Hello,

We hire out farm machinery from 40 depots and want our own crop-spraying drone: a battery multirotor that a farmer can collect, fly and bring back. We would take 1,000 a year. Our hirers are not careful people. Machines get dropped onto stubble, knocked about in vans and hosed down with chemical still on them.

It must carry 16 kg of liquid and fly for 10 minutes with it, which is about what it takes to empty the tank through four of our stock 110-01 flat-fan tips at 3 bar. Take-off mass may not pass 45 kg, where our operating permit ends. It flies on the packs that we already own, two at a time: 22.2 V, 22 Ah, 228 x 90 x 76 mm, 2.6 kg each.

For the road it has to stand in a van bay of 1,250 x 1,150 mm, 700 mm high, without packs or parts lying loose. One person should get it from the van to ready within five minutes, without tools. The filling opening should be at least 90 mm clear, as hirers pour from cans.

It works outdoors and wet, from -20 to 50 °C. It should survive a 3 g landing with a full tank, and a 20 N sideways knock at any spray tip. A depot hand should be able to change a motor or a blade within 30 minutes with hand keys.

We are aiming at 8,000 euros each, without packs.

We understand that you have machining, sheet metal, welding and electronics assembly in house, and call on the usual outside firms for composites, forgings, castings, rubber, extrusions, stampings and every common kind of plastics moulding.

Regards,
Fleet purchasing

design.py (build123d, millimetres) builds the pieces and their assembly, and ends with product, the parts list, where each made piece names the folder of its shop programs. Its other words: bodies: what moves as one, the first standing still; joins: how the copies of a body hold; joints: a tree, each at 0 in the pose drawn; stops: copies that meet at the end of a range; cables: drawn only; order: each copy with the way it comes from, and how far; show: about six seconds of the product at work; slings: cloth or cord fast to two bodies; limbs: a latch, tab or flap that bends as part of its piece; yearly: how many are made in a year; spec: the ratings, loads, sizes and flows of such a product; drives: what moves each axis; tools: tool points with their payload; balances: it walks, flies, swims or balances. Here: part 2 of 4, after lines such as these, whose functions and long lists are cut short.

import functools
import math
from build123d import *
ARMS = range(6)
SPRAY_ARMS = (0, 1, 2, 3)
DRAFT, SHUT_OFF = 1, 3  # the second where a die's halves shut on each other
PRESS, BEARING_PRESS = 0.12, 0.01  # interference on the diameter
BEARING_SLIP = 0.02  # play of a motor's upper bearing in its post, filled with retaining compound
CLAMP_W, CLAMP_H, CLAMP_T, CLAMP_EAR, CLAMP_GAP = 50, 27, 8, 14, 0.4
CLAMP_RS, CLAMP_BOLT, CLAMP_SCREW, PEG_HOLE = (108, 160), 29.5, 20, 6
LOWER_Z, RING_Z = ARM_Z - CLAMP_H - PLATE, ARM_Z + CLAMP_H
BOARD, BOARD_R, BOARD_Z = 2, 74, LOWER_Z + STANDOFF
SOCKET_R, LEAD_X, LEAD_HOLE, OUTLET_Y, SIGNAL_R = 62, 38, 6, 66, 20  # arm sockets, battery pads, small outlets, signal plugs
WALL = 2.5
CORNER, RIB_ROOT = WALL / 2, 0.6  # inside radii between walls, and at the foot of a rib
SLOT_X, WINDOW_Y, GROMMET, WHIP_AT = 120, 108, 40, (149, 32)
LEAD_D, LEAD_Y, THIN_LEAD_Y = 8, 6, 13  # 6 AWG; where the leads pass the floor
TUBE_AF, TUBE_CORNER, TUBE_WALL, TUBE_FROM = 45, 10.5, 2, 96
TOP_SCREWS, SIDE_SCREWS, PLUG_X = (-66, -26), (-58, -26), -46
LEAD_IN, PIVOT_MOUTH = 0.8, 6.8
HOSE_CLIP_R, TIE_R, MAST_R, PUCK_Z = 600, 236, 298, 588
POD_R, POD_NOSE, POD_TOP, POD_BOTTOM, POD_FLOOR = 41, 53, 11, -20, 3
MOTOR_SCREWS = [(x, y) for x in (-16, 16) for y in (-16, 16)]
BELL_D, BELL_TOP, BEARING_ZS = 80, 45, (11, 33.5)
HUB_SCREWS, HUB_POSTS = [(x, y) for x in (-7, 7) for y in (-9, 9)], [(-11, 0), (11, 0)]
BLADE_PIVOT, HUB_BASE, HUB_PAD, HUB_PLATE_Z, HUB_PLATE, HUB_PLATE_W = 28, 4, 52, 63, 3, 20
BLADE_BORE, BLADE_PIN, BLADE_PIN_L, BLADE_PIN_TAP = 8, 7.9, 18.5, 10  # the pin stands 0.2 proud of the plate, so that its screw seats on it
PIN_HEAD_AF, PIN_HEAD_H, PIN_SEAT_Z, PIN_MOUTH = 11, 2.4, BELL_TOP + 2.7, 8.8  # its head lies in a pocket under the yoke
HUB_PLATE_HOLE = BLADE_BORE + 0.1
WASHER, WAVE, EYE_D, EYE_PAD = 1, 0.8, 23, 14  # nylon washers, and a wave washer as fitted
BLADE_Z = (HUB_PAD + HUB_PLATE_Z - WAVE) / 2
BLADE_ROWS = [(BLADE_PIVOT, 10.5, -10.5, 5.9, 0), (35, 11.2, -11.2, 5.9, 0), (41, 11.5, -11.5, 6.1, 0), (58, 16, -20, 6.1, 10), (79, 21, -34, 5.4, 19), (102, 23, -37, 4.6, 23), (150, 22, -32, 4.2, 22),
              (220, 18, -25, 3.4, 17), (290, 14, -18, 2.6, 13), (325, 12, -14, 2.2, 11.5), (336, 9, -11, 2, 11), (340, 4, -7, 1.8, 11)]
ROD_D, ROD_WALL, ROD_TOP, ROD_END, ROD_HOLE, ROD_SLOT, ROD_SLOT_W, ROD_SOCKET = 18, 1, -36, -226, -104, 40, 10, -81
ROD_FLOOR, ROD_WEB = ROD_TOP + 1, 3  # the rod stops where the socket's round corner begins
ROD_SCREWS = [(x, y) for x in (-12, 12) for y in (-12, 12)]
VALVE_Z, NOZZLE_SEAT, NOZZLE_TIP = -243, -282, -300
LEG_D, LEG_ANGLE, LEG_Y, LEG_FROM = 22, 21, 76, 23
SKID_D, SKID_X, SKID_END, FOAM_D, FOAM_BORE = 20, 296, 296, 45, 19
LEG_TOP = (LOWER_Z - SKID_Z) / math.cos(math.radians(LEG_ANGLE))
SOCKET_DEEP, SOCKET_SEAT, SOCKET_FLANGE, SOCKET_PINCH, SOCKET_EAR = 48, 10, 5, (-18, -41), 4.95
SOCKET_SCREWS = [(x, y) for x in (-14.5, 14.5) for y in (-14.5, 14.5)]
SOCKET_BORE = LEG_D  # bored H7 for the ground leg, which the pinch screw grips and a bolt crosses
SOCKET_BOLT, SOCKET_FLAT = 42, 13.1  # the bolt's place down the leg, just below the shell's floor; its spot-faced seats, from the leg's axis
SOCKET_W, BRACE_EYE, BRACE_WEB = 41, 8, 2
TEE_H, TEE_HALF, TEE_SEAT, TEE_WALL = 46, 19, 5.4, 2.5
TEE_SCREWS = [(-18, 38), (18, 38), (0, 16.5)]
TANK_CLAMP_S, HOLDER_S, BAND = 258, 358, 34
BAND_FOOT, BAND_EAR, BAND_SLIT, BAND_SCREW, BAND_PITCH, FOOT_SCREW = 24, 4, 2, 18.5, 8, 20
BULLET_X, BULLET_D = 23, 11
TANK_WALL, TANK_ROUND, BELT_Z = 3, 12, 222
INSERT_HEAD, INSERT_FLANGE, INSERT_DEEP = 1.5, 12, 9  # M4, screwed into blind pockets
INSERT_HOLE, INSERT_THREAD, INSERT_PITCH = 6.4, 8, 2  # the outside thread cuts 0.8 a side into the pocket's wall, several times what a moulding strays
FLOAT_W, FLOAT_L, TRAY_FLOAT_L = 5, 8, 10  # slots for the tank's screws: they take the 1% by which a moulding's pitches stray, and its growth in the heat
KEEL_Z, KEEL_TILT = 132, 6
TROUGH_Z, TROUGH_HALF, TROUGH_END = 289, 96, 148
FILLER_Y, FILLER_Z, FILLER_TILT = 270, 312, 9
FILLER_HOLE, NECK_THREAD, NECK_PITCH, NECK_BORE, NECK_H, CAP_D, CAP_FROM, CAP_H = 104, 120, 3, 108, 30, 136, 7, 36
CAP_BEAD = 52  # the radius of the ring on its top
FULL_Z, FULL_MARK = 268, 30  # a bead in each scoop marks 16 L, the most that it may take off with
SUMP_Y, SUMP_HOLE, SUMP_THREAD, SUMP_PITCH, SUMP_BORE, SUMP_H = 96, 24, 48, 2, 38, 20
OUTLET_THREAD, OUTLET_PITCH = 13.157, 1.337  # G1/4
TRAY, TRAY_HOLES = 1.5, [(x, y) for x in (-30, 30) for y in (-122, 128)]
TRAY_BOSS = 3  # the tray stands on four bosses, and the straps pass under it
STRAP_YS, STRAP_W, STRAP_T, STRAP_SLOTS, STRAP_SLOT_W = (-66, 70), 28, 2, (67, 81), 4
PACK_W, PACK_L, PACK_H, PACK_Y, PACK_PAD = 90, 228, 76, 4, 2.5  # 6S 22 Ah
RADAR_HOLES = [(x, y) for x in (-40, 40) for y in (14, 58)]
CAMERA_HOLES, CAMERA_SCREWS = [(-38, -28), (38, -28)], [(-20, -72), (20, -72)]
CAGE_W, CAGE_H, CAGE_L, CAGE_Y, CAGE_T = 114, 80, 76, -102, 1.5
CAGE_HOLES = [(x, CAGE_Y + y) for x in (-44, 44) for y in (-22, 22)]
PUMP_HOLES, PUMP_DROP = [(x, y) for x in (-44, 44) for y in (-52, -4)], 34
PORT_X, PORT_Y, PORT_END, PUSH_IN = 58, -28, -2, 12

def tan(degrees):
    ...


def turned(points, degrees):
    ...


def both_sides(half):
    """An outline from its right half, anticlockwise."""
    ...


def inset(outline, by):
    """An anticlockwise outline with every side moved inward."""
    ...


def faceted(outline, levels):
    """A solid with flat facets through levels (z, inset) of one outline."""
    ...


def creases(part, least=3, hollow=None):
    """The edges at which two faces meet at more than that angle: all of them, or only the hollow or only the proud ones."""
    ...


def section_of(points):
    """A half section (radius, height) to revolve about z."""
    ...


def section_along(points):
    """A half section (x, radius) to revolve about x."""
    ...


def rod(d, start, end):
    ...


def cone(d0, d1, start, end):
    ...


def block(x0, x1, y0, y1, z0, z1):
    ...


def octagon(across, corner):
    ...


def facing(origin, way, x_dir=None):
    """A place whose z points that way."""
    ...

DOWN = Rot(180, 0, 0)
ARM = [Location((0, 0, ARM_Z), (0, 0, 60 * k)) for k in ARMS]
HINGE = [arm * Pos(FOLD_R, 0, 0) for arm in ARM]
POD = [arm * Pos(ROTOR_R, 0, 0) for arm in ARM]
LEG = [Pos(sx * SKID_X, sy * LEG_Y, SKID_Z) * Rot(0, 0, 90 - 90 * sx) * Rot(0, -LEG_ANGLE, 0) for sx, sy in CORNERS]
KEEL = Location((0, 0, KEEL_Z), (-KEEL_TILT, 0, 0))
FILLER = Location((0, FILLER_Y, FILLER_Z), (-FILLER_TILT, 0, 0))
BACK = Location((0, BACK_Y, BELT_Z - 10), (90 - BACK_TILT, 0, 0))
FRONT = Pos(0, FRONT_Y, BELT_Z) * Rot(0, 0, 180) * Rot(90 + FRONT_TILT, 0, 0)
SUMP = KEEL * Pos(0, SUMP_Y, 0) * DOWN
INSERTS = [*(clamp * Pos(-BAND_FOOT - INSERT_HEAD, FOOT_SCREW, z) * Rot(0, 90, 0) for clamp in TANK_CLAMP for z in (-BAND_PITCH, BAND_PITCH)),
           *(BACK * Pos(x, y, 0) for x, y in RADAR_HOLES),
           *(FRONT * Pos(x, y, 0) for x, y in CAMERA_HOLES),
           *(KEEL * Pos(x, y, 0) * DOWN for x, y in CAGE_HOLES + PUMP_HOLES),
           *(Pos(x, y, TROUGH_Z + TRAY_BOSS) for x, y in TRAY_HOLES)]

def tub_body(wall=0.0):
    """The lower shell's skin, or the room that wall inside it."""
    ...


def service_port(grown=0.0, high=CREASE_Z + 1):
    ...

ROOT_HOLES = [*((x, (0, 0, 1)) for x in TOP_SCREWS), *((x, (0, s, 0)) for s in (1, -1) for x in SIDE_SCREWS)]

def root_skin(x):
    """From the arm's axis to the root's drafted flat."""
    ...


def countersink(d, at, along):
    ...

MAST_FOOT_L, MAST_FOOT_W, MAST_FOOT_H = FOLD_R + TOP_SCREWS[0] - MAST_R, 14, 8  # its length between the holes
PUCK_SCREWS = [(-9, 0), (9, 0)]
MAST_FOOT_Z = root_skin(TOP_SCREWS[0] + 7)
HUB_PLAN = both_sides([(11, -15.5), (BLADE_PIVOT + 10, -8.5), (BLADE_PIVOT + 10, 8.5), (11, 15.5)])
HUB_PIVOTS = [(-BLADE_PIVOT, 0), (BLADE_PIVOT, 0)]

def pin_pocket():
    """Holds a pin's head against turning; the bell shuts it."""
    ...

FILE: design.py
def make_blade_pin(tapped=True):
    """Goes through yoke, blade and plate from below; z = 0 is the face of its head that bears on the yoke."""
    r = BLADE_PIN / 2
    with BuildPart() as pin:
        with BuildSketch():
            RegularPolygon(PIN_HEAD_AF / 2, 6, major_radius=False)
        extrude(amount=-PIN_HEAD_H)
        revolve(section_of([(0, 0), (r + 0.3, 0), (r, 0.3), (r, BLADE_PIN_L - 0.6), (r - 0.3, BLADE_PIN_L), (0, BLADE_PIN_L)]), Axis.Z)
        if tapped:
            add([rod(5, (0, 0, BLADE_PIN_L), (0, 0, BLADE_PIN_L - BLADE_PIN_TAP)), rod(4.2, (0, 0, BLADE_PIN_L), (0, 0, BLADE_PIN_L - BLADE_PIN_TAP - 2))], mode=Mode.SUBTRACT)
    return pin.part


def make_hub_yoke(drilled=True):
    """Screwed to the bell. Each blade's pin lies in a pad and in the plate, which two posts carry: double shear, on plain steel."""
    base = BELL_TOP + HUB_BASE
    with BuildPart() as yoke:
        with BuildSketch(Plane.XY.offset(BELL_TOP)) as outline:
            Polygon(*HUB_PLAN, align=None)
            fillet(outline.vertices(), 8)
        extrude(amount=HUB_BASE, taper=2)
        add([cone(17.6, 17, (*at, base - 1), (*at, HUB_PAD)) for at in HUB_PIVOTS])
        add([cone(8, 7.4, (*at, base - 1), (*at, HUB_PLATE_Z)) for at in HUB_POSTS])
        add(cone(8.4, 8.1, (0, 0, BELL_TOP), (0, 0, base)), mode=Mode.SUBTRACT)  # the bell's pilot
        add([Pos(*at) * pin_pocket() for at in HUB_PIVOTS], mode=Mode.SUBTRACT)
        add([cone(7.4, 7, (*at, BELL_TOP), (*at, HUB_PAD)) for at in HUB_PIVOTS], mode=Mode.SUBTRACT)
        if drilled:
            add([rod(3.2, (*at, BELL_TOP), (*at, base)) for at in HUB_SCREWS], mode=Mode.SUBTRACT)
            add([rod(4, (*at, HUB_PLATE_Z - 10), (*at, HUB_PLATE_Z)) for at in HUB_POSTS], mode=Mode.SUBTRACT)
            add([rod(BLADE_BORE, (*at, BELL_TOP), (*at, HUB_PAD)) for at in HUB_PIVOTS], mode=Mode.SUBTRACT)
            add([countersink(PIN_MOUTH, (*at, PIN_SEAT_Z), (0, 0, 1)) for at in HUB_PIVOTS], mode=Mode.SUBTRACT)
    return yoke.part


def hub_plate_outline():
    with BuildSketch() as outline:
        RectangleRounded(2 * BLADE_PIVOT + HUB_PLATE_W, HUB_PLATE_W, HUB_PLATE_W / 2 - 1)
    return outline.sketch


def make_hub_plate():
    with BuildPart() as plate:
        with BuildSketch():
            add(hub_plate_outline())
            with Locations(*HUB_POSTS):
                Circle(2.25, mode=Mode.SUBTRACT)
            with Locations(*HUB_PIVOTS):
                Circle(HUB_PLATE_HOLE / 2, mode=Mode.SUBTRACT)
        extrude(amount=HUB_PLATE)
    return plate.part


def blade_stations():
    """The rows, with more between the distant ones so that the loft stays fair."""
    rows = [BLADE_ROWS[0]]
    for a, b in zip(BLADE_ROWS, BLADE_ROWS[1:]):
        steps = max(round((b[0] - a[0]) / 24), 1)
        rows += [tuple(p + (q - p) * i / steps for p, q in zip(a, b)) for i in range(1, steps + 1)]
    return rows


AEROFOIL = [(0, 0), (0.06, 0.5), (0.16, 0.85), (0.33, 1), (0.55, 0.85), (0.78, 0.48), (1, 0)]  # share of the chord, share of the thickness


def mean_line(hand, radius, lead, trail, thick, pitch):
    """The middle of one section; hand 1 turns anticlockwise."""
    points = []
    for f, _ in AEROFOIL:
        y = lead + (trail - lead) * f
        points.append(Vector(radius - BLADE_PIVOT, hand * y, y * tan(pitch) + 0.12 * (lead - trail) * f * (1 - f) * min(pitch / 6, 1)))
    return points


def aerofoil(hand, radius, lead, trail, thick, pitch):
    """One section, with a land of 1 mm at each edge; toward the eye the land grows, and the section is nearly full."""
    middle, land = mean_line(hand, radius, lead, trail, thick, pitch), 1 + 4 * max(1 - (radius - BLADE_PIVOT) / 50, 0)
    top, under = ([p + Vector(0, 0, side * (land + (thick - land) * full) / 2) for p, (_, full) in zip(middle, AEROFOIL)] for side in (1, -1))
    spline = lambda points: Edge.make_spline(points, parameters=[0, 0.09, 0.2, 0.36, 0.57, 0.79, 1])
    return Wire([spline(top), Edge.make_line(top[-1], under[-1]), spline(under), Edge.make_line(under[0], top[0])])


def make_blade(hand):
    eye, rim, r, pad = BLADE_Z - HUB_PAD - WASHER, BLADE_ROWS[0][3] / 2 + 0.15, EYE_D / 2, EYE_PAD / 2
    with BuildPart() as blade:
        add(Solid.make_loft([aerofoil(hand, *row) for row in blade_stations()]))
        revolve(section_of([(0, -eye), (pad, -eye), (pad + 0.3, -rim), (r - 0.1, -rim), (r, 0), (r - 0.1, rim), (pad + 0.3, rim), (pad, eye), (0, eye)]), Axis.Z)
        add(faceted([(-EYE_D, -r), (0.5 - r, -r), (0.5 - r, r), (-EYE_D, r)], [(-eye, -0.06), (0, 0), (eye, -0.06)]), mode=Mode.SUBTRACT)  # flat for the gate
        Hole(BLADE_BORE / 2 + 0.1)
    return blade.part


def make_rod_flange():
    with BuildPart() as flange:
        with BuildSketch(Plane.XY.offset(POD_BOTTOM)):
            RectangleRounded(35, 35, 6)
        extrude(amount=-4, taper=2)
        add(cone(24.6, 23, (0, 0, POD_BOTTOM - 1), (0, 0, ROD_SOCKET)))
        add(cone(17.6, 17, (0, 0, POD_BOTTOM), (0, 0, ROD_FLOOR + ROD_WEB)), mode=Mode.SUBTRACT)
        add(cone(ROD_D + 0.9, ROD_D + 0.06, (0, 0, ROD_SOCKET), (0, 0, ROD_FLOOR)), mode=Mode.SUBTRACT)
        fillet(creases(flange.part, hollow=True), CORNER)
        add([rod(3.4, (x, y, POD_BOTTOM), (x, y, POD_BOTTOM - 4)) for x, y in ROD_SCREWS], mode=Mode.SUBTRACT)
    return flange.part


def make_drop_rod():
    with BuildPart() as tube:
        revolve(section_of([(ROD_D / 2 - ROD_WALL, ROD_END), (ROD_D / 2, ROD_END), (ROD_D / 2, ROD_TOP), (ROD_D / 2 - ROD_WALL, ROD_TOP)]), Axis.Z)
        with BuildSketch(Plane.YZ):  # the hose goes in here
            with Locations((0, ROD_HOLE)):
                SlotOverall(ROD_SLOT, ROD_SLOT_W, rotation=90)
        extrude(amount=-ROD_D, mode=Mode.SUBTRACT)
    return tube.part


# ---- Landing gear

SOCKET_FACE = Plane(Rot(0, LEG_ANGLE, 0))  # the lower plate's underside, seen from the leg


def make_leg_socket(machined=True):
    mouth = Plane.XY.offset(-SOCKET_DEEP)
    with BuildPart() as socket:
        add(cone(27, 29, (0, 0, -SOCKET_DEEP), (0, 0, 14)))
        for side in (1, -1):  # the ears of the pinch screw run up to the flange
            with BuildSketch(Plane.XY.offset(14)):
                with Locations((-16.5, side * 3.4)):
                    Rectangle(15, 4.2)
            extrude(amount=-SOCKET_DEEP - 14, taper=0.6)
        split(bisect_by=SOCKET_FACE, keep=Keep.BOTTOM)
        with BuildSketch(SOCKET_FACE):
            RectangleRounded(SOCKET_W, SOCKET_W, 6)
        with BuildSketch(SOCKET_FACE.offset(-SOCKET_FLANGE)):
            with Locations((SOCKET_FLANGE * tan(LEG_ANGLE), 0)):
                RectangleRounded(SOCKET_W - 0.4, SOCKET_W - 0.4, 5.8)
        loft()
        add(cone(LEG_D - 0.6, LEG_D - 2, (0, 0, -SOCKET_DEEP), (0, 0, -SOCKET_SEAT)), mode=Mode.SUBTRACT)
        add(countersink(SOCKET_BORE + 2 * LEAD_IN, (0, 0, -SOCKET_DEEP), (0, 0, 1)), mode=Mode.SUBTRACT)
        add(cone(16, 16.6, (0, 0, -SOCKET_SEAT), (0, 0, 8)), mode=Mode.SUBTRACT)
        with BuildSketch(mouth):
            with Locations((-12, 0)):
                Rectangle(12, 3.6)
        extrude(amount=SOCKET_DEEP - SOCKET_SEAT - 2, taper=DRAFT, mode=Mode.SUBTRACT)
        if machined:
            add(rod(SOCKET_BORE, (0, 0, -SOCKET_DEEP), (0, 0, -SOCKET_SEAT)), mode=Mode.SUBTRACT)
            add([SOCKET_FACE * rod(4, (x, y, 1), (x, y, -9)) for x, y in SOCKET_SCREWS], mode=Mode.SUBTRACT)
            add(rod(3.4, (SOCKET_PINCH[0], -8, SOCKET_PINCH[1]), (SOCKET_PINCH[0], 8, SOCKET_PINCH[1])), mode=Mode.SUBTRACT)
            add(rod(3.4, (0, -20, -SOCKET_BOLT), (0, 20, -SOCKET_BOLT)), mode=Mode.SUBTRACT)
            add([rod(7, (0, side * SOCKET_FLAT, -SOCKET_BOLT), (0, side * 20, -SOCKET_BOLT)) for side in (1, -1)], mode=Mode.SUBTRACT)
    return socket.part


def tee_pocket():
    return cone(6.6, 7.6, (TEE_SEAT, *TEE_SCREWS[2]), (16, *TEE_SCREWS[2]))


def make_tee_half(holes=None):
    """Two of them clamp a leg to its skid; x = 0 lies between them. One casting is drilled for the screws, the other tapped."""
    with BuildPart() as tee:
        add([rod(LEG_D + 2 * TEE_WALL, (0, 0, 0), (0, 0, TEE_H)), rod(SKID_D + 2 * TEE_WALL, (0, -TEE_HALF, 0), (0, TEE_HALF, 0))])
        with BuildSketch(Plane.YZ):
            with Locations((0, (TEE_H - 20) / 2)):
                Rectangle(2 * TEE_HALF, TEE_H + 20)
        extrude(amount=16, taper=DRAFT, mode=Mode.INTERSECT)
        with BuildSketch(Plane.YZ):
            with Locations((0, TEE_SCREWS[0][1])):
                SlotCenterToCenter(2 * TEE_SCREWS[1][0], 9)
        extrude(amount=TEE_SEAT, taper=2)
        add([rod(LEG_D, (0, 0, 0), (0, 0, TEE_H + 1)), rod(SKID_D, (0, -TEE_HALF - 1, 0), (0, TEE_HALF + 1, 0))], mode=Mode.SUBTRACT)
        with BuildPart():  # hollow boss of the middle screw; the leg stands on it
            add(cone(12, 13.1, (0, *TEE_SCREWS[2]), (14, *TEE_SCREWS[2])))
            add(rod(LEG_D + 2, (0, 0, 0), (0, 0, TEE_H)), mode=Mode.INTERSECT)
        add(tee_pocket(), mode=Mode.SUBTRACT)
        if holes:
            add([rod(holes, (-1, y, z), (TEE_SEAT, y, z)) for y, z in TEE_SCREWS], mode=Mode.SUBTRACT)
        split(bisect_by=Plane.YZ.offset(CLAMP_GAP))
    return tee.part


def band_section(side, *more):
    """The extruded ring of a leg fitting, with its ears on that side of x."""
    with BuildSketch() as section:
        Circle(LEG_D / 2 + 2.5)
        with Locations((side * 17, 0)):
            Rectangle(12, 2 * BAND_EAR)
        for outline in more:
            Polygon(*outline, align=None)
        Circle(LEG_D / 2, mode=Mode.SUBTRACT)
    return section.sketch


def band_slit(side):
    return Pos(side * 17, 0, 0) * block(-8, 8, -BAND_SLIT / 2, BAND_SLIT / 2, -BAND, BAND)


def tank_clamp_section():
    foot = [(-BAND_FOOT, -10), (3 - BAND_FOOT, -10), (3 - BAND_FOOT, FOOT_SCREW + 6), (-BAND_FOOT, FOOT_SCREW + 6)]
    webs = [[(1 - BAND_FOOT, y), (-6, y), (-6, y + 2.5), (1 - BAND_FOOT, y + 2.5)] for y in (-10, 7.5)]
    return band_section(1, foot, *webs)


def holder_section():
    return band_section(-1, [(12, -2), (BULLET_X + 9, -2), (BULLET_X + 9, 2), (12, 2)])


def make_tank_clamp():
    with BuildPart() as clamp:
        extrude(tank_clamp_section(), BAND / 2, both=True)
        add(band_slit(1), mode=Mode.SUBTRACT)
        add([rod(3.4, (BAND_SCREW, -5, z), (BAND_SCREW, 5, z)) for z in (-BAND_PITCH, BAND_PITCH)], mode=Mode.SUBTRACT)
        with BuildSketch(Plane.YZ.offset(-BAND_FOOT)):
            with Locations([(FOOT_SCREW, z) for z in (-BAND_PITCH, BAND_PITCH)]):
                SlotOverall(FLOAT_L, FLOAT_W)
        extrude(amount=4, mode=Mode.SUBTRACT)
    return clamp.part


def make_lead_holder():
    with BuildPart() as holder:
        extrude(holder_section(), BAND / 2, both=True)
        add(band_slit(-1), mode=Mode.SUBTRACT)
        add(rod(3.4, (-BAND_SCREW, -5, 0), (-BAND_SCREW, 5, 0)), mode=Mode.SUBTRACT)
        add([rod(BULLET_D, (BULLET_X, -3, z), (BULLET_X, 3, z)) for z in (-BAND_PITCH, BAND_PITCH)], mode=Mode.SUBTRACT)
    return holder.part


def make_leg():
    """Bought cut, and drilled for the bolt through its socket."""
    hole = LEG_TOP - SOCKET_BOLT - LEG_FROM
    with BuildPart() as leg:
        add(make_tube(LEG_D, 1.5, LEG_TOP - SOCKET_SEAT - LEG_FROM))
        add(rod(3.4, (0, -LEG_D, hole), (0, LEG_D, hole)), mode=Mode.SUBTRACT)
    return leg.part


FOAM_LENGTH = SKID_END - LEG_Y - TEE_HALF


def make_tube(d, wall, length):
    with BuildPart() as tube:
        with BuildSketch():
            Circle(d / 2)
            Circle(d / 2 - wall, mode=Mode.SUBTRACT)
        extrude(amount=length)
    return tube.part


# ---- Tank

def rounded_hull(points, radius):
    with BuildPart() as hull:
        ConvexPolyhedron(points)
        offset(amount=radius, kind=Kind.ARC)
    return hull.part


def mirrored(points):
    return [(s * x, y, z) for x, y, z in points for s in (1, -1)]


def on_face(place, x, y, depth):
    """A point that far inside a face of the tank."""
    return tuple((place * Pos(x, y, -depth)).position)


def level_on(place, x, z):
    """The corner point at that height behind an end face."""
    a, b = (Vector(on_face(place, 0, y, TANK_ROUND)) for y in (0, 1))
    return x, (a + (b - a) * ((z - a.Z) / (b.Z - a.Z))).Y, z


TANK_BODY = [level_on(BACK, 66, BELT_Z - 8), (166, -134, BELT_Z), (188, -84, BELT_Z), (188, 110, BELT_Z), (178, 150, BELT_Z), (112, 222, BELT_Z), level_on(FRONT, 70, BELT_Z),
             level_on(BACK, 70, 284), (128, -140, 286), (146, -104, 324), (148, 120, 314), (100, 196, 306), level_on(FRONT, 68, 166),
             on_face(KEEL * DOWN, 58, 152, TANK_ROUND), on_face(KEEL * DOWN, 58, -176, TANK_ROUND)]
TANK_NOSE = [*(on_face(FILLER, x, y, TANK_ROUND) for x, y in ((70, -90), (68, 22), (32, 58))), (73, 180, 228), (71, 284, 262), (33, 330, 276), (66, 236, 222)]
TANK_SIDE = LEG[0] * Pos(-BAND_FOOT - INSERT_HEAD, LEG_Y, TANK_CLAMP_S) * Rot(0, 90, 0) * Rot(0, 0, 90)  # the flank that the clamps hold: x forward, y up


def tank_hollows():
    """The pump's channel, rear corners, battery trough, flanks and their scoops: corner points, their radius, and that of the rim."""
    trough = mirrored([(x, y, z) for x, z, end in ((TROUGH_HALF - 6, TROUGH_Z + 6, TROUGH_END - 6), (TROUGH_HALF + 4, 360, TROUGH_END + 12)) for y in (-260, end)])
    flank = [on_face(TANK_SIDE, x, y, -out) for x in (-200, 220) for y, out in ((-18, 5), (-32, 45), (130, 5), (130, 45))]
    scoop = [on_face(TANK_SIDE, s * x, y, -out) for s in (1, -1) for x, y, out in ((20, 6, 1), (30, -6, 12), (26, 120, 1), (36, 120, 12))]
    corner = [(96, -184, 244), (134, -160, 244), (88, -208, 236), (156, -172, 236), (88, -152, 320), (120, -130, 320), (88, -200, 320), (150, -160, 320)]
    channel = [on_face(KEEL * DOWN, s * x, y, depth) for s in (1, -1) for x, y, depth in ((17, 90, 20), (17, 230, 20), (26, 68, -12), (26, 230, -12))]
    flip = lambda points: [(-x, y, z) for x, y, z in points]
    return [(channel, 6, 7), (corner, 6, 7), (flip(corner), 6, 7), (trough, 6, 6), (flank, 5, 8), (flip(flank), 5, 8), (scoop, 7, 7), (flip(scoop), 7, 7)]


@functools.cache
def tank_body(wall=0.0):
    """The tank's skin, or the room that wall inside it."""
    with BuildPart() as body:
        add(rounded_hull(mirrored(TANK_BODY), TANK_ROUND - wall))
        add(rounded_hull(mirrored(TANK_NOSE), TANK_ROUND - wall))
        fillet(creases(body.part), 6 + wall)
        for points, radius, rim in tank_hollows():
            add(rounded_hull(points, radius + wall), mode=Mode.SUBTRACT)
            fillet(creases(body.part), rim - wall)
    return body.part


def on_facet(corners, x, y):
    """The place at x, y on the tank's facet through three of its corner points (negative: one of the other half); z is outward."""
    a, b, c = (Vector(math.copysign(TANK_BODY[abs(i)][0], -x if i < 0 else x), *TANK_BODY[abs(i)][1:]) for i in corners)
    out = (b - a).cross(c - a).normalized()
    out *= math.copysign(1, out.dot(a - Vector(0, 0, BELT_Z)))
    return facing((x, y, a.Z + (TANK_ROUND - out.X * (x - a.X) - out.Y * (y - a.Y)) / out.Z), out)


# Spare inserts for options: on the shoulders, beside the pump's channel, under the belt and behind the packs
SPARE_INSERTS = [*(on_facet(corners, s * x, y) for s in (1, -1) for corners, x, y in (
                     ((9, -9, 10), 127, -81), ((9, -9, 10), 127, 98), ((13, -13, 0), 46, -168), ((13, -13, 0), 46, -195), ((2, 3, 14), 180, 25), ((2, 3, 14), 180, -33), ((2, 13, 14), 150, -61))),
                 *(Pos(x, -130, TROUGH_Z) for x in (-70, -47, 47, 70))]


@functools.cache
def insert_pocket(wall=0.0):
    """The powder melts over a pin in the mould, so that the wall stays unbroken: its room, or that with the wall. z = 0 is the tank's skin"""
    with BuildPart() as pocket:
        add(rod(INSERT_HOLE + 2 * wall, (0, 0, -1 if wall else 0), (0, 0, -INSERT_DEEP - INSERT_HOLE / 2 - wall)))
        fillet(pocket.edges().group_by(Axis.Z)[0], INSERT_HOLE / 2 - 0.5 + wall)
        if wall:
            add(cone(INSERT_HOLE + 2 * wall + 3.4, INSERT_HOLE + 2 * wall - 1, (0, 0, 0.3 - wall), (0, 0, -1.9 - wall)))  # the melt rounds its foot
    return pocket.part


def tray_bosses():
    return [cone(INSERT_FLANGE + 8, INSERT_FLANGE + 2, (x, y, TROUGH_Z - 1), (x, y, TROUGH_Z + TRAY_BOSS)) for x, y in TRAY_HOLES]


def full_marks():
    floor = TANK_SIDE * Pos(0, 0, -6.4)  # just under the scoop's skin
    mark = floor * Pos(0, (FULL_Z - floor.position.Z) / math.cos(math.radians(LEG_ANGLE)), 0) * faceted([(-FULL_MARK / 2, -2), (FULL_MARK / 2, -2), (FULL_MARK / 2, 2), (-FULL_MARK / 2, 2)], [(0, 0), (1, 1.2)])
    return [mark, mark.mirror(Plane.YZ)]


def make_tank(opened=True):
    with BuildPart() as tank:
        add(tank_body())
        add(tank_body(TANK_WALL), mode=Mode.SUBTRACT)
        add([*full_marks(), *tray_bosses(), *(at * insert_pocket(TANK_WALL) for at in INSERTS + SPARE_INSERTS)])
        add([at * insert_pocket() for at in INSERTS + SPARE_INSERTS], mode=Mode.SUBTRACT)
        if opened:
            add(FILLER * Rot(FILLER_TILT - KEEL_TILT, 0, 0) * rod(FILLER_HOLE, (0, 0, 4), (0, 0, -TANK_WALL - 4)), mode=Mode.SUBTRACT)  # cut while it stands on its keel
            add(SUMP * rod(SUMP_HOLE, (0, 0, 1), (0, 0, -TANK_WALL - 1)), mode=Mode.SUBTRACT)
    return tank.part


def neck_section(thread, bore, height, flange):
    relief = thread / 2 - 2
    return [(bore / 2, 0), (flange / 2, 0), (flange / 2, 4), (relief, 4), (relief, 9), (thread / 2, 9), (thread / 2, height - 2), (relief, height), (bore / 2, height)]


FILLER_NECK = neck_section(NECK_THREAD, NECK_BORE, NECK_H, 128)  # welded on
SUMP_NECK = neck_section(SUMP_THREAD, SUMP_BORE, SUMP_H, 56)  # welded on
SEAL, FREE_SEAL = 2, 2.5  # from a neck to its cap's roof, and the strainer's rim before it is squeezed
SEAL_D, SEAL_T, SEAL_GROOVE = 114.8, 4, 1.4  # the filler's seal is wedged in a moulded groove of the roof, clear of the turned relief, and squeezed 15%
SUMP_CAP_D, SUMP_BOSS = 64, SUMP_H + 10


def make_turned(section):
    with BuildPart() as piece:
        revolve(section_of(section), Axis.Z)
    return piece.part


def make_sump_cap(machined=True):
    """Ribbed for a wet hand; the strainer's narrow bead seals it at about 2 N m."""
    roof, thread, outlet = SUMP_H + SEAL, SUMP_THREAD / 2, OUTLET_THREAD / 2
    if machined:
        inside = [(outlet, SUMP_BOSS), (outlet, roof), (thread + 0.5, roof), (thread + 0.5, roof - 5), (thread, roof - 5), (thread, CAP_FROM)]
    else:
        inside = [(5.4, SUMP_BOSS), (5.6, roof), (thread - 1.6, roof), (thread - 1.3, CAP_FROM)]
    with BuildPart() as cap:
        revolve(section_of([*inside, (thread + 3, CAP_FROM), (thread + 2.7, roof + 2), (thread + 1.2, roof + 3.5), (10.2, roof + 3.5), (10, SUMP_BOSS)]), Axis.Z)
        with BuildSketch(Plane.XY.offset(CAP_FROM)):
            with PolarLocations(SUMP_CAP_D / 2 - 3.2, 16):
                Rectangle(6.4, 3)
        extrude(amount=roof + 1 - CAP_FROM, taper=DRAFT)
    return cap.part


def make_filler_cap(machined=True):
    roof = NECK_H + SEAL
    thread = NECK_THREAD / 2
    inside = [(thread + 0.5, roof), (thread + 0.5, roof - 5), (thread, roof - 5), (thread, CAP_FROM)] if machined else [(thread - 2.1, roof), (thread - 1.8, CAP_FROM)]
    bead = [(CAP_BEAD + 1.4, CAP_H), (CAP_BEAD + 0.9, CAP_H + 1), (CAP_BEAD - 0.9, CAP_H + 1), (CAP_BEAD - 1.4, CAP_H)]
    groove = [(NECK_BORE / 2 - 0.8, roof), (NECK_BORE / 2 - 0.5, roof + SEAL_GROOVE), (SEAL_D / 2 - 0.2, roof + SEAL_GROOVE), (SEAL_D / 2 - 0.2, roof)]
    with BuildPart() as cap:
        revolve(section_of([(2, roof), *groove, *inside, (thread + 2.65, CAP_FROM), (thread + 2.35, CAP_H - 2.4), (thread, CAP_H), *bead, (2, CAP_H)]), Axis.Z)
        with BuildSketch(Plane.XY.offset(CAP_FROM)):  # grip ribs
            with PolarLocations(CAP_D / 2 - 3.4, 24):
                Rectangle(6.8, 3.4)
        extrude(amount=CAP_H - 11, taper=DRAFT)
        with BuildSketch(Plane.XY.offset(CAP_H)):
            with PolarLocations(37, 3, start_angle=30):
                Rectangle(42, 3)
        extrude(amount=2.5, taper=5)
    return cap.part


TETHER_T, TETHER_W, TETHER_RING, TETHER_BORE, TETHER_VENT = 1.5, 16, 68, NECK_THREAD - 3, CAP_H + 7.5
TETHER_PATH = [(0, 4.75), (82, 4.75), (82, 68), (20, TETHER_VENT + 0.75), (-9, TETHER_VENT + 0.75)]  # its middle: y, z
TETHER_BENDS = (10, 15, 15)  # inside radii


def make_tether():
    """A ring that is sprung over the neck's thread, and a strap that loops up to the vent."""
    with BuildPart() as tether:
        with BuildSketch(Plane.YZ):
            with BuildLine():
                FilletPolyline(*TETHER_PATH, radius=[r + TETHER_T / 2 for r in TETHER_BENDS])
            trace(line_width=TETHER_T)
        extrude(amount=TETHER_W / 2, both=True)
        with BuildSketch(Plane.XY.offset(4)):
            Circle(TETHER_RING)
        extrude(amount=TETHER_T)
        add([rod(TETHER_BORE, (0, 0, 0), (0, 0, 8)), rod(6.2, (0, 0, CAP_H), (0, 0, CAP_H + 12))], mode=Mode.SUBTRACT)
    return tether.part


def make_tray():
    with BuildPart() as tray:
        with BuildSketch() as outline:
            Polygon(*both_sides([(38, -132), (60, -112), (88, -112), (88, 118), (60, 118), (38, 136)]), align=None)
            fillet(outline.vertices(), 5)
            with Locations(*TRAY_HOLES):
                SlotOverall(TRAY_FLOAT_L, FLOAT_W, rotation=90, mode=Mode.SUBTRACT)
            for side in (1, -1):
                with Locations([(side * 36, y) for y in range(-80, 91, 17)]):
                    SlotOverall(52, 7, rotation=side * 25, mode=Mode.SUBTRACT)
                with Locations([(side * x, y) for x in STRAP_SLOTS for y in STRAP_YS]):  # a strap goes down one slot and up the next
                    SlotCenterToCenter(STRAP_W, STRAP_SLOT_W, rotation=90, mode=Mode.SUBTRACT)
        extrude(amount=TRAY)
    return tray.part


def make_radar_plate():
    with BuildPart() as plate:
        with BuildSketch():
            with Locations((0, 36)):
                RectangleRounded(110, 84, 3)
                with GridLocations(58, 0, 2, 1):
                    SlotOverall(66, 7, rotation=90, mode=Mode.SUBTRACT)
                with GridLocations(40, 34, 2, 3):
                    Circle(1.7, mode=Mode.SUBTRACT)
            with Locations([(x, 36 + y) for x in (-40, 40) for y in (-42, 42)]):  # lugs for a radar's hood
                Circle(6)
                Circle(2.75, mode=Mode.SUBTRACT)
            with Locations(*RADAR_HOLES):
                SlotOverall(14, FLOAT_W, rotation=90, mode=Mode.SUBTRACT)
        extrude(amount=TRAY)
    return plate.part


def make_camera_plate():
    with BuildPart() as plate:
        with BuildSketch():
            with Locations((0, -50)):
                RectangleRounded(104, 62, 4)
            with Locations((0, -26)):
                SlotOverall(56, 6, mode=Mode.SUBTRACT)
            with Locations(*CAMERA_HOLES):
                SlotOverall(FLOAT_L, FLOAT_W, mode=Mode.SUBTRACT)
            with Locations(*CAMERA_SCREWS):
                Circle(1.7, mode=Mode.SUBTRACT)
        extrude(amount=TRAY)
    return plate.part


CAGE_LIP, CAGE_BEND = 20, 2
CAGE_FLOOR_WINDOWS = [(y, 98, 14) for y in (-22, 0, 22)]  # middle, across, along
CAGE_SIDE_WINDOWS = [(z, 28, 60) for z in (-23, -57)]  # middle, high, along


def make_pump_cage():
    """Guards the pump; a terrain radar is an option on its floor; z = 0 is the top of its lips."""
    half = CAGE_W / 2
    with BuildPart() as cage:
        with BuildSketch(Plane.XZ):
            with Locations((0, -CAGE_H / 2)):
                RectangleRounded(CAGE_W, CAGE_H, CAGE_BEND + CAGE_T)
                RectangleRounded(CAGE_W - 2 * CAGE_T, CAGE_H - 2 * CAGE_T, CAGE_BEND, mode=Mode.SUBTRACT)
            Rectangle(CAGE_W - 2 * CAGE_LIP, 10, mode=Mode.SUBTRACT)
        extrude(amount=CAGE_L / 2, both=True)
        with BuildSketch(Plane.XY.offset(-CAGE_H)):
            for y, across, along in CAGE_FLOOR_WINDOWS:
                with Locations((0, y)):
                    RectangleRounded(across, along, 3)
        extrude(amount=CAGE_T, mode=Mode.SUBTRACT)
        with BuildSketch(Plane.YZ):
            for z, high, along in CAGE_SIDE_WINDOWS:
                with Locations((0, z)):
                    RectangleRounded(along, high, 3)
        extrude(amount=half, both=True, mode=Mode.SUBTRACT)
        with BuildSketch():
            with Locations([(x, y - CAGE_Y) for x, y in CAGE_HOLES]):
                SlotOverall(FLOAT_L, FLOAT_W)
        extrude(amount=-CAGE_T, mode=Mode.SUBTRACT)
    return cage.part


# ---- Bought parts

def make_screw(d, length, head, high, key, crown=0.4, shoulder=None):
    """The head bears on z = 0; crown is how far its top is rounded in, shoulder a plain shank (d, length)."""
    shank = [(d / 2, 0)] if shoulder is None else [(d / 2, -shoulder[1]), (shoulder[0] / 2, -shoulder[1]), (shoulder[0] / 2, 0)]
    with BuildPart() as screw:
        revolve(section_of([(0, -length), (0.39 * d, -length), (d / 2, 0.12 * d - length), *shank, (head / 2, 0), (head / 2, max(high - crown, 0.3)), (head / 2 - crown, high), (0, high)]), Axis.Z)
        with BuildSketch(Plane.XY.offset(high)):
            RegularPolygon(key / 2, 6, major_radius=False)
        extrude(amount=-0.55 * high, mode=Mode.SUBTRACT)
    return screw.part


def make_cap_screw(d, length):  # ISO 4762
    return make_screw(d, length, {3: 5.5, 4: 7}[d], d, {3: 2.5, 4: 3}[d])


def make_button_screw(d, length):  # ISO 7380
    return make_screw(d, length, 1.9 * d, 0.55 * d, {3: 2, 4: 2.5, 5: 3}[d], crown=0.47 * d)


def make_flange_screw(d, length):  # ISO 7380-2
    flange, thick = {4: (9.4, 0.8), 5: (11.8, 1)}[d]
    with BuildPart() as screw:
        add([make_button_screw(d, length), make_ring(d, flange, thick)])
    return screw.part


def make_tapping_screw(length):
    with BuildPart() as screw:
        revolve(section_of([(0, -length), (0.2, -length), (1.1, 1.8 - length), (1.1, 0), (2.1, 0), (2.1, 1.1), (1.4, 1.8), (0, 1.8)]), Axis.Z)
        add([block(-1, 1, -0.25, 0.25, 0.9, 2), block(-0.25, 0.25, -1, 1, 0.9, 2)], mode=Mode.SUBTRACT)
    return screw.part


def make_lock_nut(d):  # ISO 10511
    across, hexagon, high = {3: (5.5, 2.4, 4), 4: (7, 3.2, 5), 5: (8, 4.7, 6.2)}[d]
    with BuildPart() as nut:
        with BuildSketch():
            RegularPolygon(across / 2, 6, major_radius=False)
        extrude(amount=hexagon)
        add(cone(0.94 * across, 0.8 * across, (0, 0, hexagon), (0, 0, high)))
        Hole(d / 2)
    return nut.part


def make_ring(bore, outside, thick):
    return make_tube(outside, (outside - bore) / 2, thick)


def make_circlip():  # DIN 6799 9
    with BuildPart() as clip:
        with BuildSketch():
            Circle(9.25)
            Circle(4.5, mode=Mode.SUBTRACT)
            Polygon((-3.8, 0), (3.8, 0), (3.8, 2.5), (5.5, 10), (-5.5, 10), (-3.8, 2.5), align=None, mode=Mode.SUBTRACT)
        extrude(amount=1.1)
    return clip.part


def make_insert():
    """Self-tapping, and driven on a mandrel in its M4 thread. The plastic creeps into its cutting flutes and the teeth under its flange, and locks it; these are drawn plain"""
    shank = [(INSERT_HOLE / 2 - 0.2, -INSERT_DEEP), (INSERT_THREAD / 2, INSERT_PITCH - INSERT_DEEP), (INSERT_THREAD / 2, 0)]
    return make_turned([(2, -INSERT_DEEP), *shank, (INSERT_FLANGE / 2, 0), (INSERT_FLANGE / 2, INSERT_HEAD), (2, INSERT_HEAD)])


def make_o_ring(bore, cord):
    with BuildPart() as ring:
        Torus((bore + cord) / 2, cord / 2)
    return ring.part

def make_clinch_nut(d, shank, body):
    return make_turned([(d / 2, -0.9), (shank / 2, -0.9), (shank / 2, 0), (body / 2, 0), (body / 2, d / 2), (d / 2, d / 2)])


def make_grommet():
    r = GROMMET / 2
    return make_turned([(r - 2.5, -1.5), (r + 3, -1.5), (r + 3, 0), (r, 0), (r, WALL), (r + 3, WALL), (r + 3, WALL + 1.5), (r - 2.5, WALL + 1.5), (r - 3.5, WALL), (r - 3.5, 0)])


SLIT = 0.05  # each side of a knife cut


def make_membrane_grommet(*thin_leads):
    """Pierced for two battery leads and for thin ones (x, diameter), and slit to its rim: their plugs pass the shell's hole first, and it is laid round the leads."""
    with BuildPart() as grommet:
        add([make_grommet(), rod(GROMMET - 4, (0, 0, 0.5), (0, 0, WALL - 0.5))])
        add([rod(d, (x, y, -2), (x, y, 5)) for x, y, d in ((0, LEAD_Y, LEAD_D), (0, -LEAD_Y, LEAD_D), *((x, THIN_LEAD_Y, d) for x, d in thin_leads))], mode=Mode.SUBTRACT)
        xs = [x for x, _ in thin_leads]
        add([block(-SLIT, SLIT, -LEAD_Y, GROMMET, -2, 5), block(min(xs) - SLIT, max(xs) + SLIT, THIN_LEAD_Y - SLIT, THIN_LEAD_Y + SLIT, -2, 5)], mode=Mode.SUBTRACT)
    return grommet.part


def make_stator():
    """Base, bearing post and a wound stack of 36 slots, 72 x 20."""
    low, high = BEARING_ZS
    seat, slip = (24 - BEARING_PRESS) / 2, (24 + BEARING_SLIP) / 2  # 6901 bearings: the lower one is pressed in, the upper one slides in with the bell
    with BuildPart() as stator:
        revolve(section_of([(seat, low), (BELL_D / 2, low), (BELL_D / 2, 17.5), (15, 17.5), (15, 26), (24, 26), (24, 19), (36, 19), (36, 39), (24, 39), (24, 31), (15, 31),
                            (15, high + 6), (slip + 0.5, high + 6), (slip, high + 5.5), (slip, high), (10.5, high), (10.5, low + 6), (seat, low + 6)]), Axis.Z)
        with BuildSketch(Plane.XY.offset(18)):
            with PolarLocations(32, 36):
                Rectangle(10, 1.6)
        extrude(amount=22, mode=Mode.SUBTRACT)
        add([rod(4, (x, y, low), (x, y, 17.5)) for x, y in MOTOR_SCREWS], mode=Mode.SUBTRACT)
    return stator.part


def make_bell():
    """Steel ring with 42 magnets, vented lid and shaft."""
    top, shaft = BEARING_ZS[1] + 6, (12 + BEARING_PRESS) / 2
    with BuildPart() as bell:
        revolve(section_of([(0, 7), (5.6, 7), (shaft, 7.4), (shaft, 8.85), (4.5, 8.85), (4.5, 10), (shaft, 10), (shaft, top), (7.5, top), (7.5, 40.5), (15, 40.5), (16, 42.5), (38.4, 42.5), (38.4, 18), (BELL_D / 2, 18),
                            (BELL_D / 2, BELL_TOP - 1), (BELL_D / 2 - 1, BELL_TOP), (4, BELL_TOP), (4, BELL_TOP + 3), (0, BELL_TOP + 3)]), Axis.Z)
        with BuildSketch(Plane.XY.offset(19)):
            with PolarLocations(37.6, 42):
                Rectangle(2, 4.6)
        extrude(amount=20)
        add(Pos(0, 0, 39.6) * make_ring(BELL_D - 1.2, BELL_D + 1, 2), mode=Mode.SUBTRACT)  # the groove under the lid
        with BuildSketch(Plane.XY.offset(39.6)):
            with PolarLocations(39, 6):
                Rectangle(10, 28)
        extrude(amount=2, mode=Mode.SUBTRACT)
        add([rod(3, (x, y, 40), (x, y, BELL_TOP)) for x, y in HUB_SCREWS], mode=Mode.SUBTRACT)
    return bell.part


ESC_Z, ESC_TOP = POD_BOTTOM + POD_FLOOR + 3, 2
PHASE_PLUG = facing((20, -11, -3.5), (1, 0, 0), (0, 0, 1))  # the tip of the controller's socket, 7 mm inside the plug's mouth
PHASE_W, PHASE_T, PHASE_PITCH = 26, 10, 8  # three 5 mm bullet contacts in a row


def make_esc():
    """Potted board on a heat spreader, with capacitors, the potted root of its supply and signal leads, and the motor's socket"""
    with BuildPart() as esc:
        add(block(-26, 32, -21, 21, ESC_Z, ESC_Z + 5))
        add([rod(8, (x, 10, ESC_Z + 5), (x, 10, ESC_Z + 9)) for x in (2, 12)])
        add(block(-26, -20, -8, 8, ESC_Z + 5, ESC_TOP + 4))
        add([block(27, 32, -24, 3, ESC_Z + 5, ESC_TOP), PHASE_PLUG * make_connector(PHASE_W - 2, PHASE_T - 2, 7)])
    return esc.part


def make_pod_lamp():
    with BuildPart() as lamp:
        add(block(POD_NOSE - 8, POD_NOSE + 1, -16.9, 16.9, -13, -CLAMP_GAP))
        add([block(POD_NOSE + 1, POD_NOSE + 1.6, y - 4, y + 4, -10.5, -2.5) for y in (-10, 0, 10)])
    return lamp.part


def make_case(length, width, high, corner=3):
    with BuildPart() as case:
        with BuildSketch():
            RectangleRounded(length, width, corner)
        extrude(amount=high)
        if high > 5:
            chamfer(case.edges().group_by(Axis.Z)[-1], 1)
    return case.part


# The mouths of the avionics' keyed sockets, z outward
CONTROLLER_CASE, MODULE_CASE, RECEIVER_CASE = (48, 72, 20), (54, 44, 15), (52, 42, 14)
SIGNAL_DEEP, SIGNAL_L, SIDE_SOCKET_Z, COAX_D, COAX_L = 6, 9, 7, 3.5, 12
CONTROLLER_SOCKETS = [Pos(0, 0, CONTROLLER_CASE[2]) * at for at in (
    *(Rot(0, 0, 60 * k) * Pos(SIGNAL_R, 0, 0) for k in ARMS),
    *(Pos(x, y, 0) * Rot(0, 0, 90) for x, y in ((0, 22), (-6, 30), (6, 30), (0, -30))),  # pump, flow meter, satellite antenna, tail lamp
    Pos(9, 0, 0), Pos(-9, 0, 0))]  # supply, receiver
MODULE_SOCKETS = [facing((x, MODULE_CASE[1] / 2, SIDE_SOCKET_Z), (0, 1, 0), (0, 0, 1)) for x in (14, -8)]  # to the controller and to the receiver
RECEIVER_SOCKETS = [facing((x, -RECEIVER_CASE[1] / 2, SIDE_SOCKET_Z), (0, -1, 0), (0, 0, 1)) for x in (-8, -18, 18)]  # supply, controller, camera
COAX_SOCKETS = [facing((s * RECEIVER_CASE[0] / 2, -8, SIDE_SOCKET_Z), (s, 0, 0)) for s in (1, -1)]


def make_avionics(size, sockets, coaxial=()):
    with BuildPart() as case:
        add(make_case(*size))
        add([at * Pos(0, 0, -SIGNAL_DEEP) * make_connector(8 - PRESS / 3, 3 - PRESS / 3, SIGNAL_DEEP) for at in sockets], mode=Mode.SUBTRACT)
        for at in coaxial:
            add(at * rod(COAX_D - PRESS / 3, (0, 0, 0), (0, 0, -SIGNAL_DEEP)), mode=Mode.SUBTRACT)
    return case.part


# Sealed, keyed M8 plugs (IEC 61076-2-104) part all that hangs on the tank from the harness
ROUND_THREAD, ROUND_DEEP, ROUND_D, ROUND_L = 8, 6, 10, 24


def make_round_plug(male=True):
    """z = 0 is its mating face, and the lead leaves along z."""
    r, thread = ROUND_D / 2, ROUND_THREAD / 2
    nose = [(0, -ROUND_DEEP), (thread - 0.6, -ROUND_DEEP), (thread, 0.6 - ROUND_DEEP), (thread, 0)] if male else [(0, ROUND_DEEP + 1), (thread, ROUND_DEEP + 1), (thread, 0)]
    return make_turned([*nose, (r, 0), (r, 9), (r - 0.5, 9), (r - 0.5, ROUND_L - 7), (3, ROUND_L), (0, ROUND_L)])


def round_socket(at):
    return at * rod(ROUND_THREAD, (0, 0, 0), (0, 0, -ROUND_DEEP - 1))


def make_connector(width, thick, length, *grips):
    """An XT body: one end is bevelled, so that it goes in one way only; grips are where its finger ribs begin."""
    with BuildPart() as body:
        with BuildSketch() as section:
            Rectangle(thick, width)
            chamfer(section.vertices().group_by(Axis.Y)[-1], thick / 3.5)
        extrude(amount=length)
        for grip in grips:
            add([block(-thick / 2 - 0.5, thick / 2 + 0.5, -width / 2 + 2, width / 2 - 4, z, z + 1.5) for z in range(grip, grip + 12, 4)])
    return body.part


def make_socket(width, thick):
    with BuildPart() as socket:
        add(make_connector(width, thick, 6))
        add(Pos(0, 0, 6) * make_connector(width - 2, thick - 2, 7))
    return socket.part


def make_plug(width, thick):
    with BuildPart() as plug:
        add(make_connector(width, thick, 15))
        add(make_connector(width - 2 - PRESS / 3, thick - 2 - PRESS / 3, 7), mode=Mode.SUBTRACT)
    return plug.part


PLUG_L, PLUG_NOSE = 34, 14  # one half, and how deep the two engage
PLUG_W, PLUG_T, PLUG_PITCH = 26, 13, 12


def make_pack_plug():
    with BuildPart() as plug:
        add(make_connector(PLUG_W, PLUG_T, PLUG_L - PLUG_NOSE, 8))
        add(Pos(0, 0, PLUG_L - PLUG_NOSE) * make_connector(PLUG_W - 2, PLUG_T - 2, PLUG_NOSE))
    return plug.part


def make_lead_plug():
    with BuildPart() as plug:
        add(make_connector(PLUG_W, PLUG_T, PLUG_L, 8))
        add(Pos(0, 0, PLUG_L - PLUG_NOSE) * make_connector(PLUG_W - 2 - PRESS / 3, PLUG_T - 2 - PRESS / 3, PLUG_NOSE), mode=Mode.SUBTRACT)
    return plug.part


def make_port_cover():
    """A lip on the shell's skin, and a waist that is tight in the port."""
    with BuildPart() as cover:
        add((service_port(1.5) & tub_body(-1)) - tub_body())
        add((service_port(PRESS / 2) & tub_body()) - tub_body(WALL))
    return cover.part


def make_tail_lamp():
    with BuildPart() as lamp:
        with BuildSketch():
            Polygon(*both_sides([(10, -8), (15.5, 0), (10, 8)]), align=None)
        extrude(amount=3, taper=20)
        add(rod(7.9, (0, 0, 0), (0, 0, -6)))
    return lamp.part


def make_puck():
    with BuildPart() as puck:
        revolve(section_of([(0, 0), (29, 0), (36, 4), (36, 9), (30, 14), (0, 15)]), Axis.Z)
        fillet(puck.edges().filter_by(GeomType.CIRCLE).filter_by(lambda e: e.radius > 29.5), 2)
        add(Pos(0, 0, 13.2) * make_ring(50, 53, 2), mode=Mode.SUBTRACT)  # the seam of its lid
        add([rod(3, (x, y, 0), (x, y, 7)) for x, y in PUCK_SCREWS], mode=Mode.SUBTRACT)
    return puck.part


def make_whip(lean):
    """An SMA stub and a whip that is swung out toward +x."""
    knee = Vector(0, 0, -10)
    way = Vector(math.sin(math.radians(lean)), 0, -math.cos(math.radians(lean)))
    with BuildPart() as whip:
        add([rod(6.4, (0, 0, 0), (0, 0, 6)), rod(9, (0, 0, 0), (0, 0, -5))])
        add(block(-3, 22, -4, 4, -14, -5))
        add(cone(9.5, 6, knee + Vector(18, 0, 0), knee + Vector(18, 0, 0) + way * 135))
    return whip.part


def make_battery():
    with BuildPart() as pack:
        Box(PACK_W, PACK_L, PACK_H, align=(Align.CENTER, Align.CENTER, Align.MIN))
        fillet(pack.edges(), 7)
        with BuildSketch(Plane.XZ):  # end pads
            with Locations((0, PACK_H / 2)):
                RectangleRounded(PACK_W - 18, PACK_H - 20, 16)
        extrude(amount=PACK_L / 2 + 2, both=True)
    return pack.part


def make_strap():
    """Round both packs, across the tray, and under the bridge between each pair of its slots."""
    half, (down, up) = STRAP_T / 2, STRAP_SLOTS
    side, low, high = PACK_W + 1 + half, TRAY + half, TRAY + PACK_PAD + PACK_H + half
    middle = both_sides([(down, low), (down, -half), (up, -half), (up, low), (side, low), (side, high)])
    with BuildPart() as strap:
        with BuildSketch(Plane.XZ):
            for by, mode in ((-half, Mode.ADD), (half, Mode.SUBTRACT)):
                with BuildSketch(mode=mode) as loop:
                    Polygon(*inset(middle, by), align=None)
                    fillet(loop.vertices().filter_by(lambda v: abs(v.X) > PACK_W), 7 - by)
        extrude(amount=STRAP_W / 2, both=True)
        add(block(-40, 20, -STRAP_W / 2, STRAP_W / 2, high, high + half + STRAP_T))
    return strap.part


CAMERA_LAMPS, CAMERA_LAMP_Z = [(-38, 0), (38, 0)], 34


def make_camera():
    with BuildPart() as camera:
        with BuildSketch(Plane.XY.offset(10)):
            SlotOverall(124, 50)
        extrude(amount=26)
        fillet(camera.edges().group_by(Axis.Z)[-1], 3)
        add(block(-28, 28, -16, 0, 0, 10))
        add([rod(26.2, (*at, CAMERA_LAMP_Z), (*at, 37)) for at in CAMERA_LAMPS], mode=Mode.SUBTRACT)
        add(cone(18, 14, (0, 0, 36), (0, 0, 41)))
        add([rod(3, (x, -8, 0), (x, -8, 8)) for x, _ in CAMERA_SCREWS], mode=Mode.SUBTRACT)
    return camera.part


PUMP_Z = -INSERT_HEAD - PUMP_DROP
PORT_Z = PUMP_Z - 5
PUMP_SOCKET = facing((28, -54, PUMP_Z - 22), (1, 0, 0))


def make_pump_body():
    """Foot, motor can, crank case and valve head with its two elbow ports and its bypass valve."""
    axis = lambda y: (0, y, PUMP_Z)
    with BuildPart() as pump:
        with BuildSketch(Plane.XY.offset(-INSERT_HEAD)):
            with Locations((0, PORT_Y)):
                RectangleRounded(102, 62, 6)
            with Locations(*PUMP_HOLES):
                SlotOverall(FLOAT_L, FLOAT_W, mode=Mode.SUBTRACT)
        extrude(amount=-3)
        add(rod(50, axis(-143), axis(-66)))
        with BuildSketch(Plane.XZ.offset(66)):
            with Locations((0, PUMP_Z - 3)):
                RectangleRounded(56, 70, 9)
        extrude(amount=-54)
        add([rod(5, (x, -12, PUMP_Z - 3 + z), (x, -9, PUMP_Z - 3 + z)) for x in (-21, 21) for z in (-27, 0, 27)])
        add([rod(18, (0, -12, PORT_Z), (0, -2, PORT_Z)), rod(10, (0, -2, PORT_Z), (0, 4, PORT_Z))])
        add(rod(14, (-PORT_X, PORT_Y, PORT_Z), (PORT_X, PORT_Y, PORT_Z)))
        add([rod(18, (x, PORT_Y - 9, PORT_Z), (x, PORT_END, PORT_Z)) for x in (PORT_X, -PORT_X)])
        add([rod(5, (x, -144, PUMP_Z + z), (x, -141, PUMP_Z + z)) for k in range(6) for x, z in turned([(15, 0)], 60 * k)], mode=Mode.SUBTRACT)
        add([rod(8.1, axis(-136), axis(-42)), rod(27, axis(-126), axis(-78)), rod(26, axis(-62), axis(-48))], mode=Mode.SUBTRACT)
        add([rod(3, axis(-144), axis(-130)), round_socket(PUMP_SOCKET)], mode=Mode.SUBTRACT)
        add(rod(6, (-PORT_X, PORT_Y, PORT_Z), (PORT_X, PORT_Y, PORT_Z)), mode=Mode.SUBTRACT)
        for x, hose in ((PORT_X, 12), (-PORT_X, 8)):  # push-in sockets
            add([rod(7, (x, PORT_Y - 4, PORT_Z), (x, PORT_END, PORT_Z)), rod(hose, (x, PORT_END - PUSH_IN, PORT_Z), (x, PORT_END, PORT_Z))], mode=Mode.SUBTRACT)
    return pump.part


def make_pump_rotor():
    """Shaft, magnets and the diaphragm's eccentric"""
    with BuildPart() as rotor:
        add([rod(8, (0, -135.9, PUMP_Z), (0, -42.1, PUMP_Z)), rod(26, (0, -125, PUMP_Z), (0, -79, PUMP_Z)), rod(20, (0, -60, PUMP_Z - 2), (0, -50, PUMP_Z - 2))])
    return rotor.part


def make_fitting(d, bore, *arms):
    """A push-in fitting with a release collar at the end of each arm."""
    with BuildPart() as fitting:
        for arm in map(Vector, arms):
            way = arm.normalized()
            add([rod(d - 3, way * (-d / 2 + 1.5), arm), rod(d, arm - way * 14, arm - way * 4), rod(d + 1, arm - way * 2, arm)])
        add([rod(bore, (0, 0, 0), arm) for arm in arms], mode=Mode.SUBTRACT)
    return fitting.part


ELBOW_DROP, ELBOW_REACH, METER_L = 11, 28, 56
METER_SOCKET = facing((-19, 24, 1), (-1, 0, 0))


def make_elbow():
    """G1/4 stud into the sump cap, from z = 0 down."""
    with BuildPart() as elbow:
        add([rod(OUTLET_THREAD, (0, 0, -7), (0, 0, 0)), rod(19, (0, 0, 0), (0, 0, ELBOW_DROP + 10.5)), rod(20, (0, 0, ELBOW_DROP), (0, ELBOW_REACH, ELBOW_DROP))])
        add([rod(8, (0, 0, -8), (0, 0, ELBOW_DROP + 3)), rod(7, (0, 0, ELBOW_DROP), (0, 14, ELBOW_DROP)), rod(12, (0, 14, ELBOW_DROP), (0, ELBOW_REACH, ELBOW_DROP))], mode=Mode.SUBTRACT)
    return elbow.part


def make_strainer():
    """A basket on a gasket rim with a narrow bead; the mesh in its windows is left out"""
    with BuildPart() as strainer:
        revolve(section_of([(0, -12), (15, -12), (18, 0.3), (19.8, 0.3), (20.2, SEAL - FREE_SEAL), (20.8, SEAL - FREE_SEAL), (21.2, 0.3), (23.5, 0.3), (23.5, SEAL), (17.2, SEAL), (14.3, -11.2), (0, -11.2)]), Axis.Z)
        with BuildSketch(Plane.XY.offset(-13)):
            with GridLocations(10, 10, 2, 2):
                Rectangle(8.5, 8.5)
        extrude(amount=3, mode=Mode.SUBTRACT)
    return strainer.part


def make_flow_meter():
    with BuildPart() as meter:
        add([rod(12 + PRESS, (0, -14, 0), (0, 24, 0)), rod(18, (0, 24, 0), (0, METER_L, 0)), rod(34, (0, 24, -10), (0, 24, 12)), METER_SOCKET * rod(ROUND_D + 2, (0, 0, 0), (0, 0, -6))])
        add([round_socket(METER_SOCKET), rod(8, (0, -15, 0), (0, METER_L, 0)), rod(12, (0, METER_L - PUSH_IN, 0), (0, METER_L, 0))], mode=Mode.SUBTRACT)
    return meter.part


INLET_TOP, INLET_DEEP = ROD_END + 20, 17


def make_nozzle_body():
    """Its push-in inlet stands inside the rod; the hose is pushed home first, and then threaded up the rod and out by the slot."""
    inlet = [(4, INLET_TOP), (7, INLET_TOP), (7, INLET_TOP - 1.5), (5.5, INLET_TOP - 1.5), (5.5, INLET_TOP - 3), (7.5, INLET_TOP - 4), (7.5, ROD_END)]
    with BuildPart() as body:
        revolve(section_of([*inlet, (ROD_D / 2, ROD_END), (ROD_D / 2, ROD_END + 14), (11, ROD_END + 14), (11, ROD_END - 3), (9.5, ROD_END - 4), (9.5, -260), (12, -262), (12, -269), (10, -269),
                            (10, NOZZLE_SEAT), (3, NOZZLE_SEAT), (3, INLET_TOP - INLET_DEEP), (4, INLET_TOP - INLET_DEEP)]), Axis.Z)
        add([block(10, 18, -4, 4, ROD_END + 4, ROD_END + 12), rod(5.5, (14.5, -7, ROD_END + 8), (14.5, 6, ROD_END + 8))])  # the clamp's ears, with their screw and nut
        add([Rot(0, 0, 22.5 * k) * block(11, 13.2, -1.1, 1.1, -269, -265) for k in range(16)])  # the teeth above the cap
        valve = [(-7, 0), (-7, 12), (-18, 13), (-18, 18), (-32, 18), (-35, 15), (-35, 10.5), (-48, 9.5), (-48, 0)]
        revolve(Pos(0, 0, VALVE_Z) * section_along(valve), Axis((0, 0, VALVE_Z), (1, 0, 0)))
        add([Pos(0, 0, VALVE_Z) * Rot(45 * k, 0, 0) * block(-31, -19, -1.2, 1.2, 17, 19.5) for k in range(8)])
    return body.part


def make_nozzle_cap():
    with BuildPart() as cap:
        revolve(section_of([(10, -270), (15, -270), (15, -286), (10, -289), (9, -296), (5.1, -296), (5.1, NOZZLE_SEAT - 2), (10, NOZZLE_SEAT - 2)]), Axis.Z)
        with BuildSketch(Plane.YZ):
            for side in (1, -1):
                Polygon(*[(side * y, z) for y, z in ((13, -287), (20, -291), (23, -289), (22, -275), (13, -272))][::side], align=None)
        extrude(amount=2, both=True)
    return cap.part


def make_nozzle_tip():
    return make_turned([(3, NOZZLE_SEAT), (7.5, NOZZLE_SEAT), (7.5, NOZZLE_SEAT - 2), (5, NOZZLE_SEAT - 2), (5, NOZZLE_TIP + 2), (3, NOZZLE_TIP), (0.5, NOZZLE_TIP), (3, NOZZLE_TIP + 5)])


def make_arm_tie():
    """Round the inner tube and the hose under it."""
    with BuildPart() as tie:
        with BuildSketch(Plane.YZ):
            add(octagon(TUBE_AF + 2.4, TUBE_CORNER + 1.2))
            with Locations((0, -27)):
                Circle(5.6)
                Circle(4.4, mode=Mode.SUBTRACT)
            with Locations((0, 25)):
                Rectangle(6, 4)
            add(octagon(TUBE_AF, TUBE_CORNER), mode=Mode.SUBTRACT)
        extrude(amount=2, both=True)
    return tie.part


def make_leg_tie():
    with BuildPart() as tie:
        with BuildSketch():
            Circle(LEG_D / 2 + 1.2)
            with Locations((0, 16)):
                SlotOverall(20.4, 11.2)
                SlotOverall(18, 8.8, mode=Mode.SUBTRACT)
            Circle(LEG_D / 2, mode=Mode.SUBTRACT)
        extrude(amount=4)
    return tie.part


# ---- Where the copies stand

def spot(place, x=0, y=0, z=0):
    return [round(v, 3) for v in (place * Pos(x, y, z)).position]


def way(place, x=0, y=0, z=0):
    return [round(v, 5) for v in (place * Pos(x, y, z)).position - place.position]


def each(places, *within):
    return [place * inner for place in places for inner in within]


def level(points, z):
    return [Pos(x, y, z) for x, y in points]


WORLD = Location()
ALONG_X, ALONG_Y, AGAINST_Y = Rot(0, 90, 0), Rot(-90, 0, 0), Rot(90, 0, 0)  # these turn z that way
UPPER_CLAMP = each(ARM, *(Pos(r, 0, 0) for r in CLAMP_RS))
LOWER_CLAMP = each(UPPER_CLAMP, DOWN)
SPRAY_POD = [POD[k] for k in SPRAY_ARMS]
HOSE_CLIP = [ARM[k] * Pos(HOSE_CLIP_R, 0, 0) for k in SPRAY_ARMS]
MAST_FOOT = HINGE[0] * Pos(TOP_SCREWS[0] - MAST_FOOT_L / 2, 0, MAST_FOOT_Z)
ROOT_SCREW = [[hinge * facing(Vector(x, 0, 0) + Vector(out) * root_skin(x + 3), out) for x, out in ROOT_HOLES] for hinge in HINGE]
TUBE_NUT = [hinge * facing(Vector(x, 0, 0) + Vector(out) * (TUBE_AF / 2 - TUBE_WALL), -Vector(out)) for hinge in HINGE for x, out in ROOT_HOLES]
GROMMETS = level([(LEAD_X, 0), (-LEAD_X, 0), (0, WINDOW_Y)], LOWER_Z)
MAST_AXIS = MAST_FOOT * Pos(-MAST_FOOT_L / 2, 0, 0)
LEAD_Z, SPLICE_L = 448, 36
BOARD_TOP = BOARD_Z + BOARD
ARM_SOCKET = [Rot(0, 0, 60 * k) * Pos(SOCKET_R, 0, BOARD_TOP) for k in ARMS]
OUTLET = [Pos(0, s * OUTLET_Y, BOARD_TOP) * Rot(0, 0, 90) for s in (1, -1)]
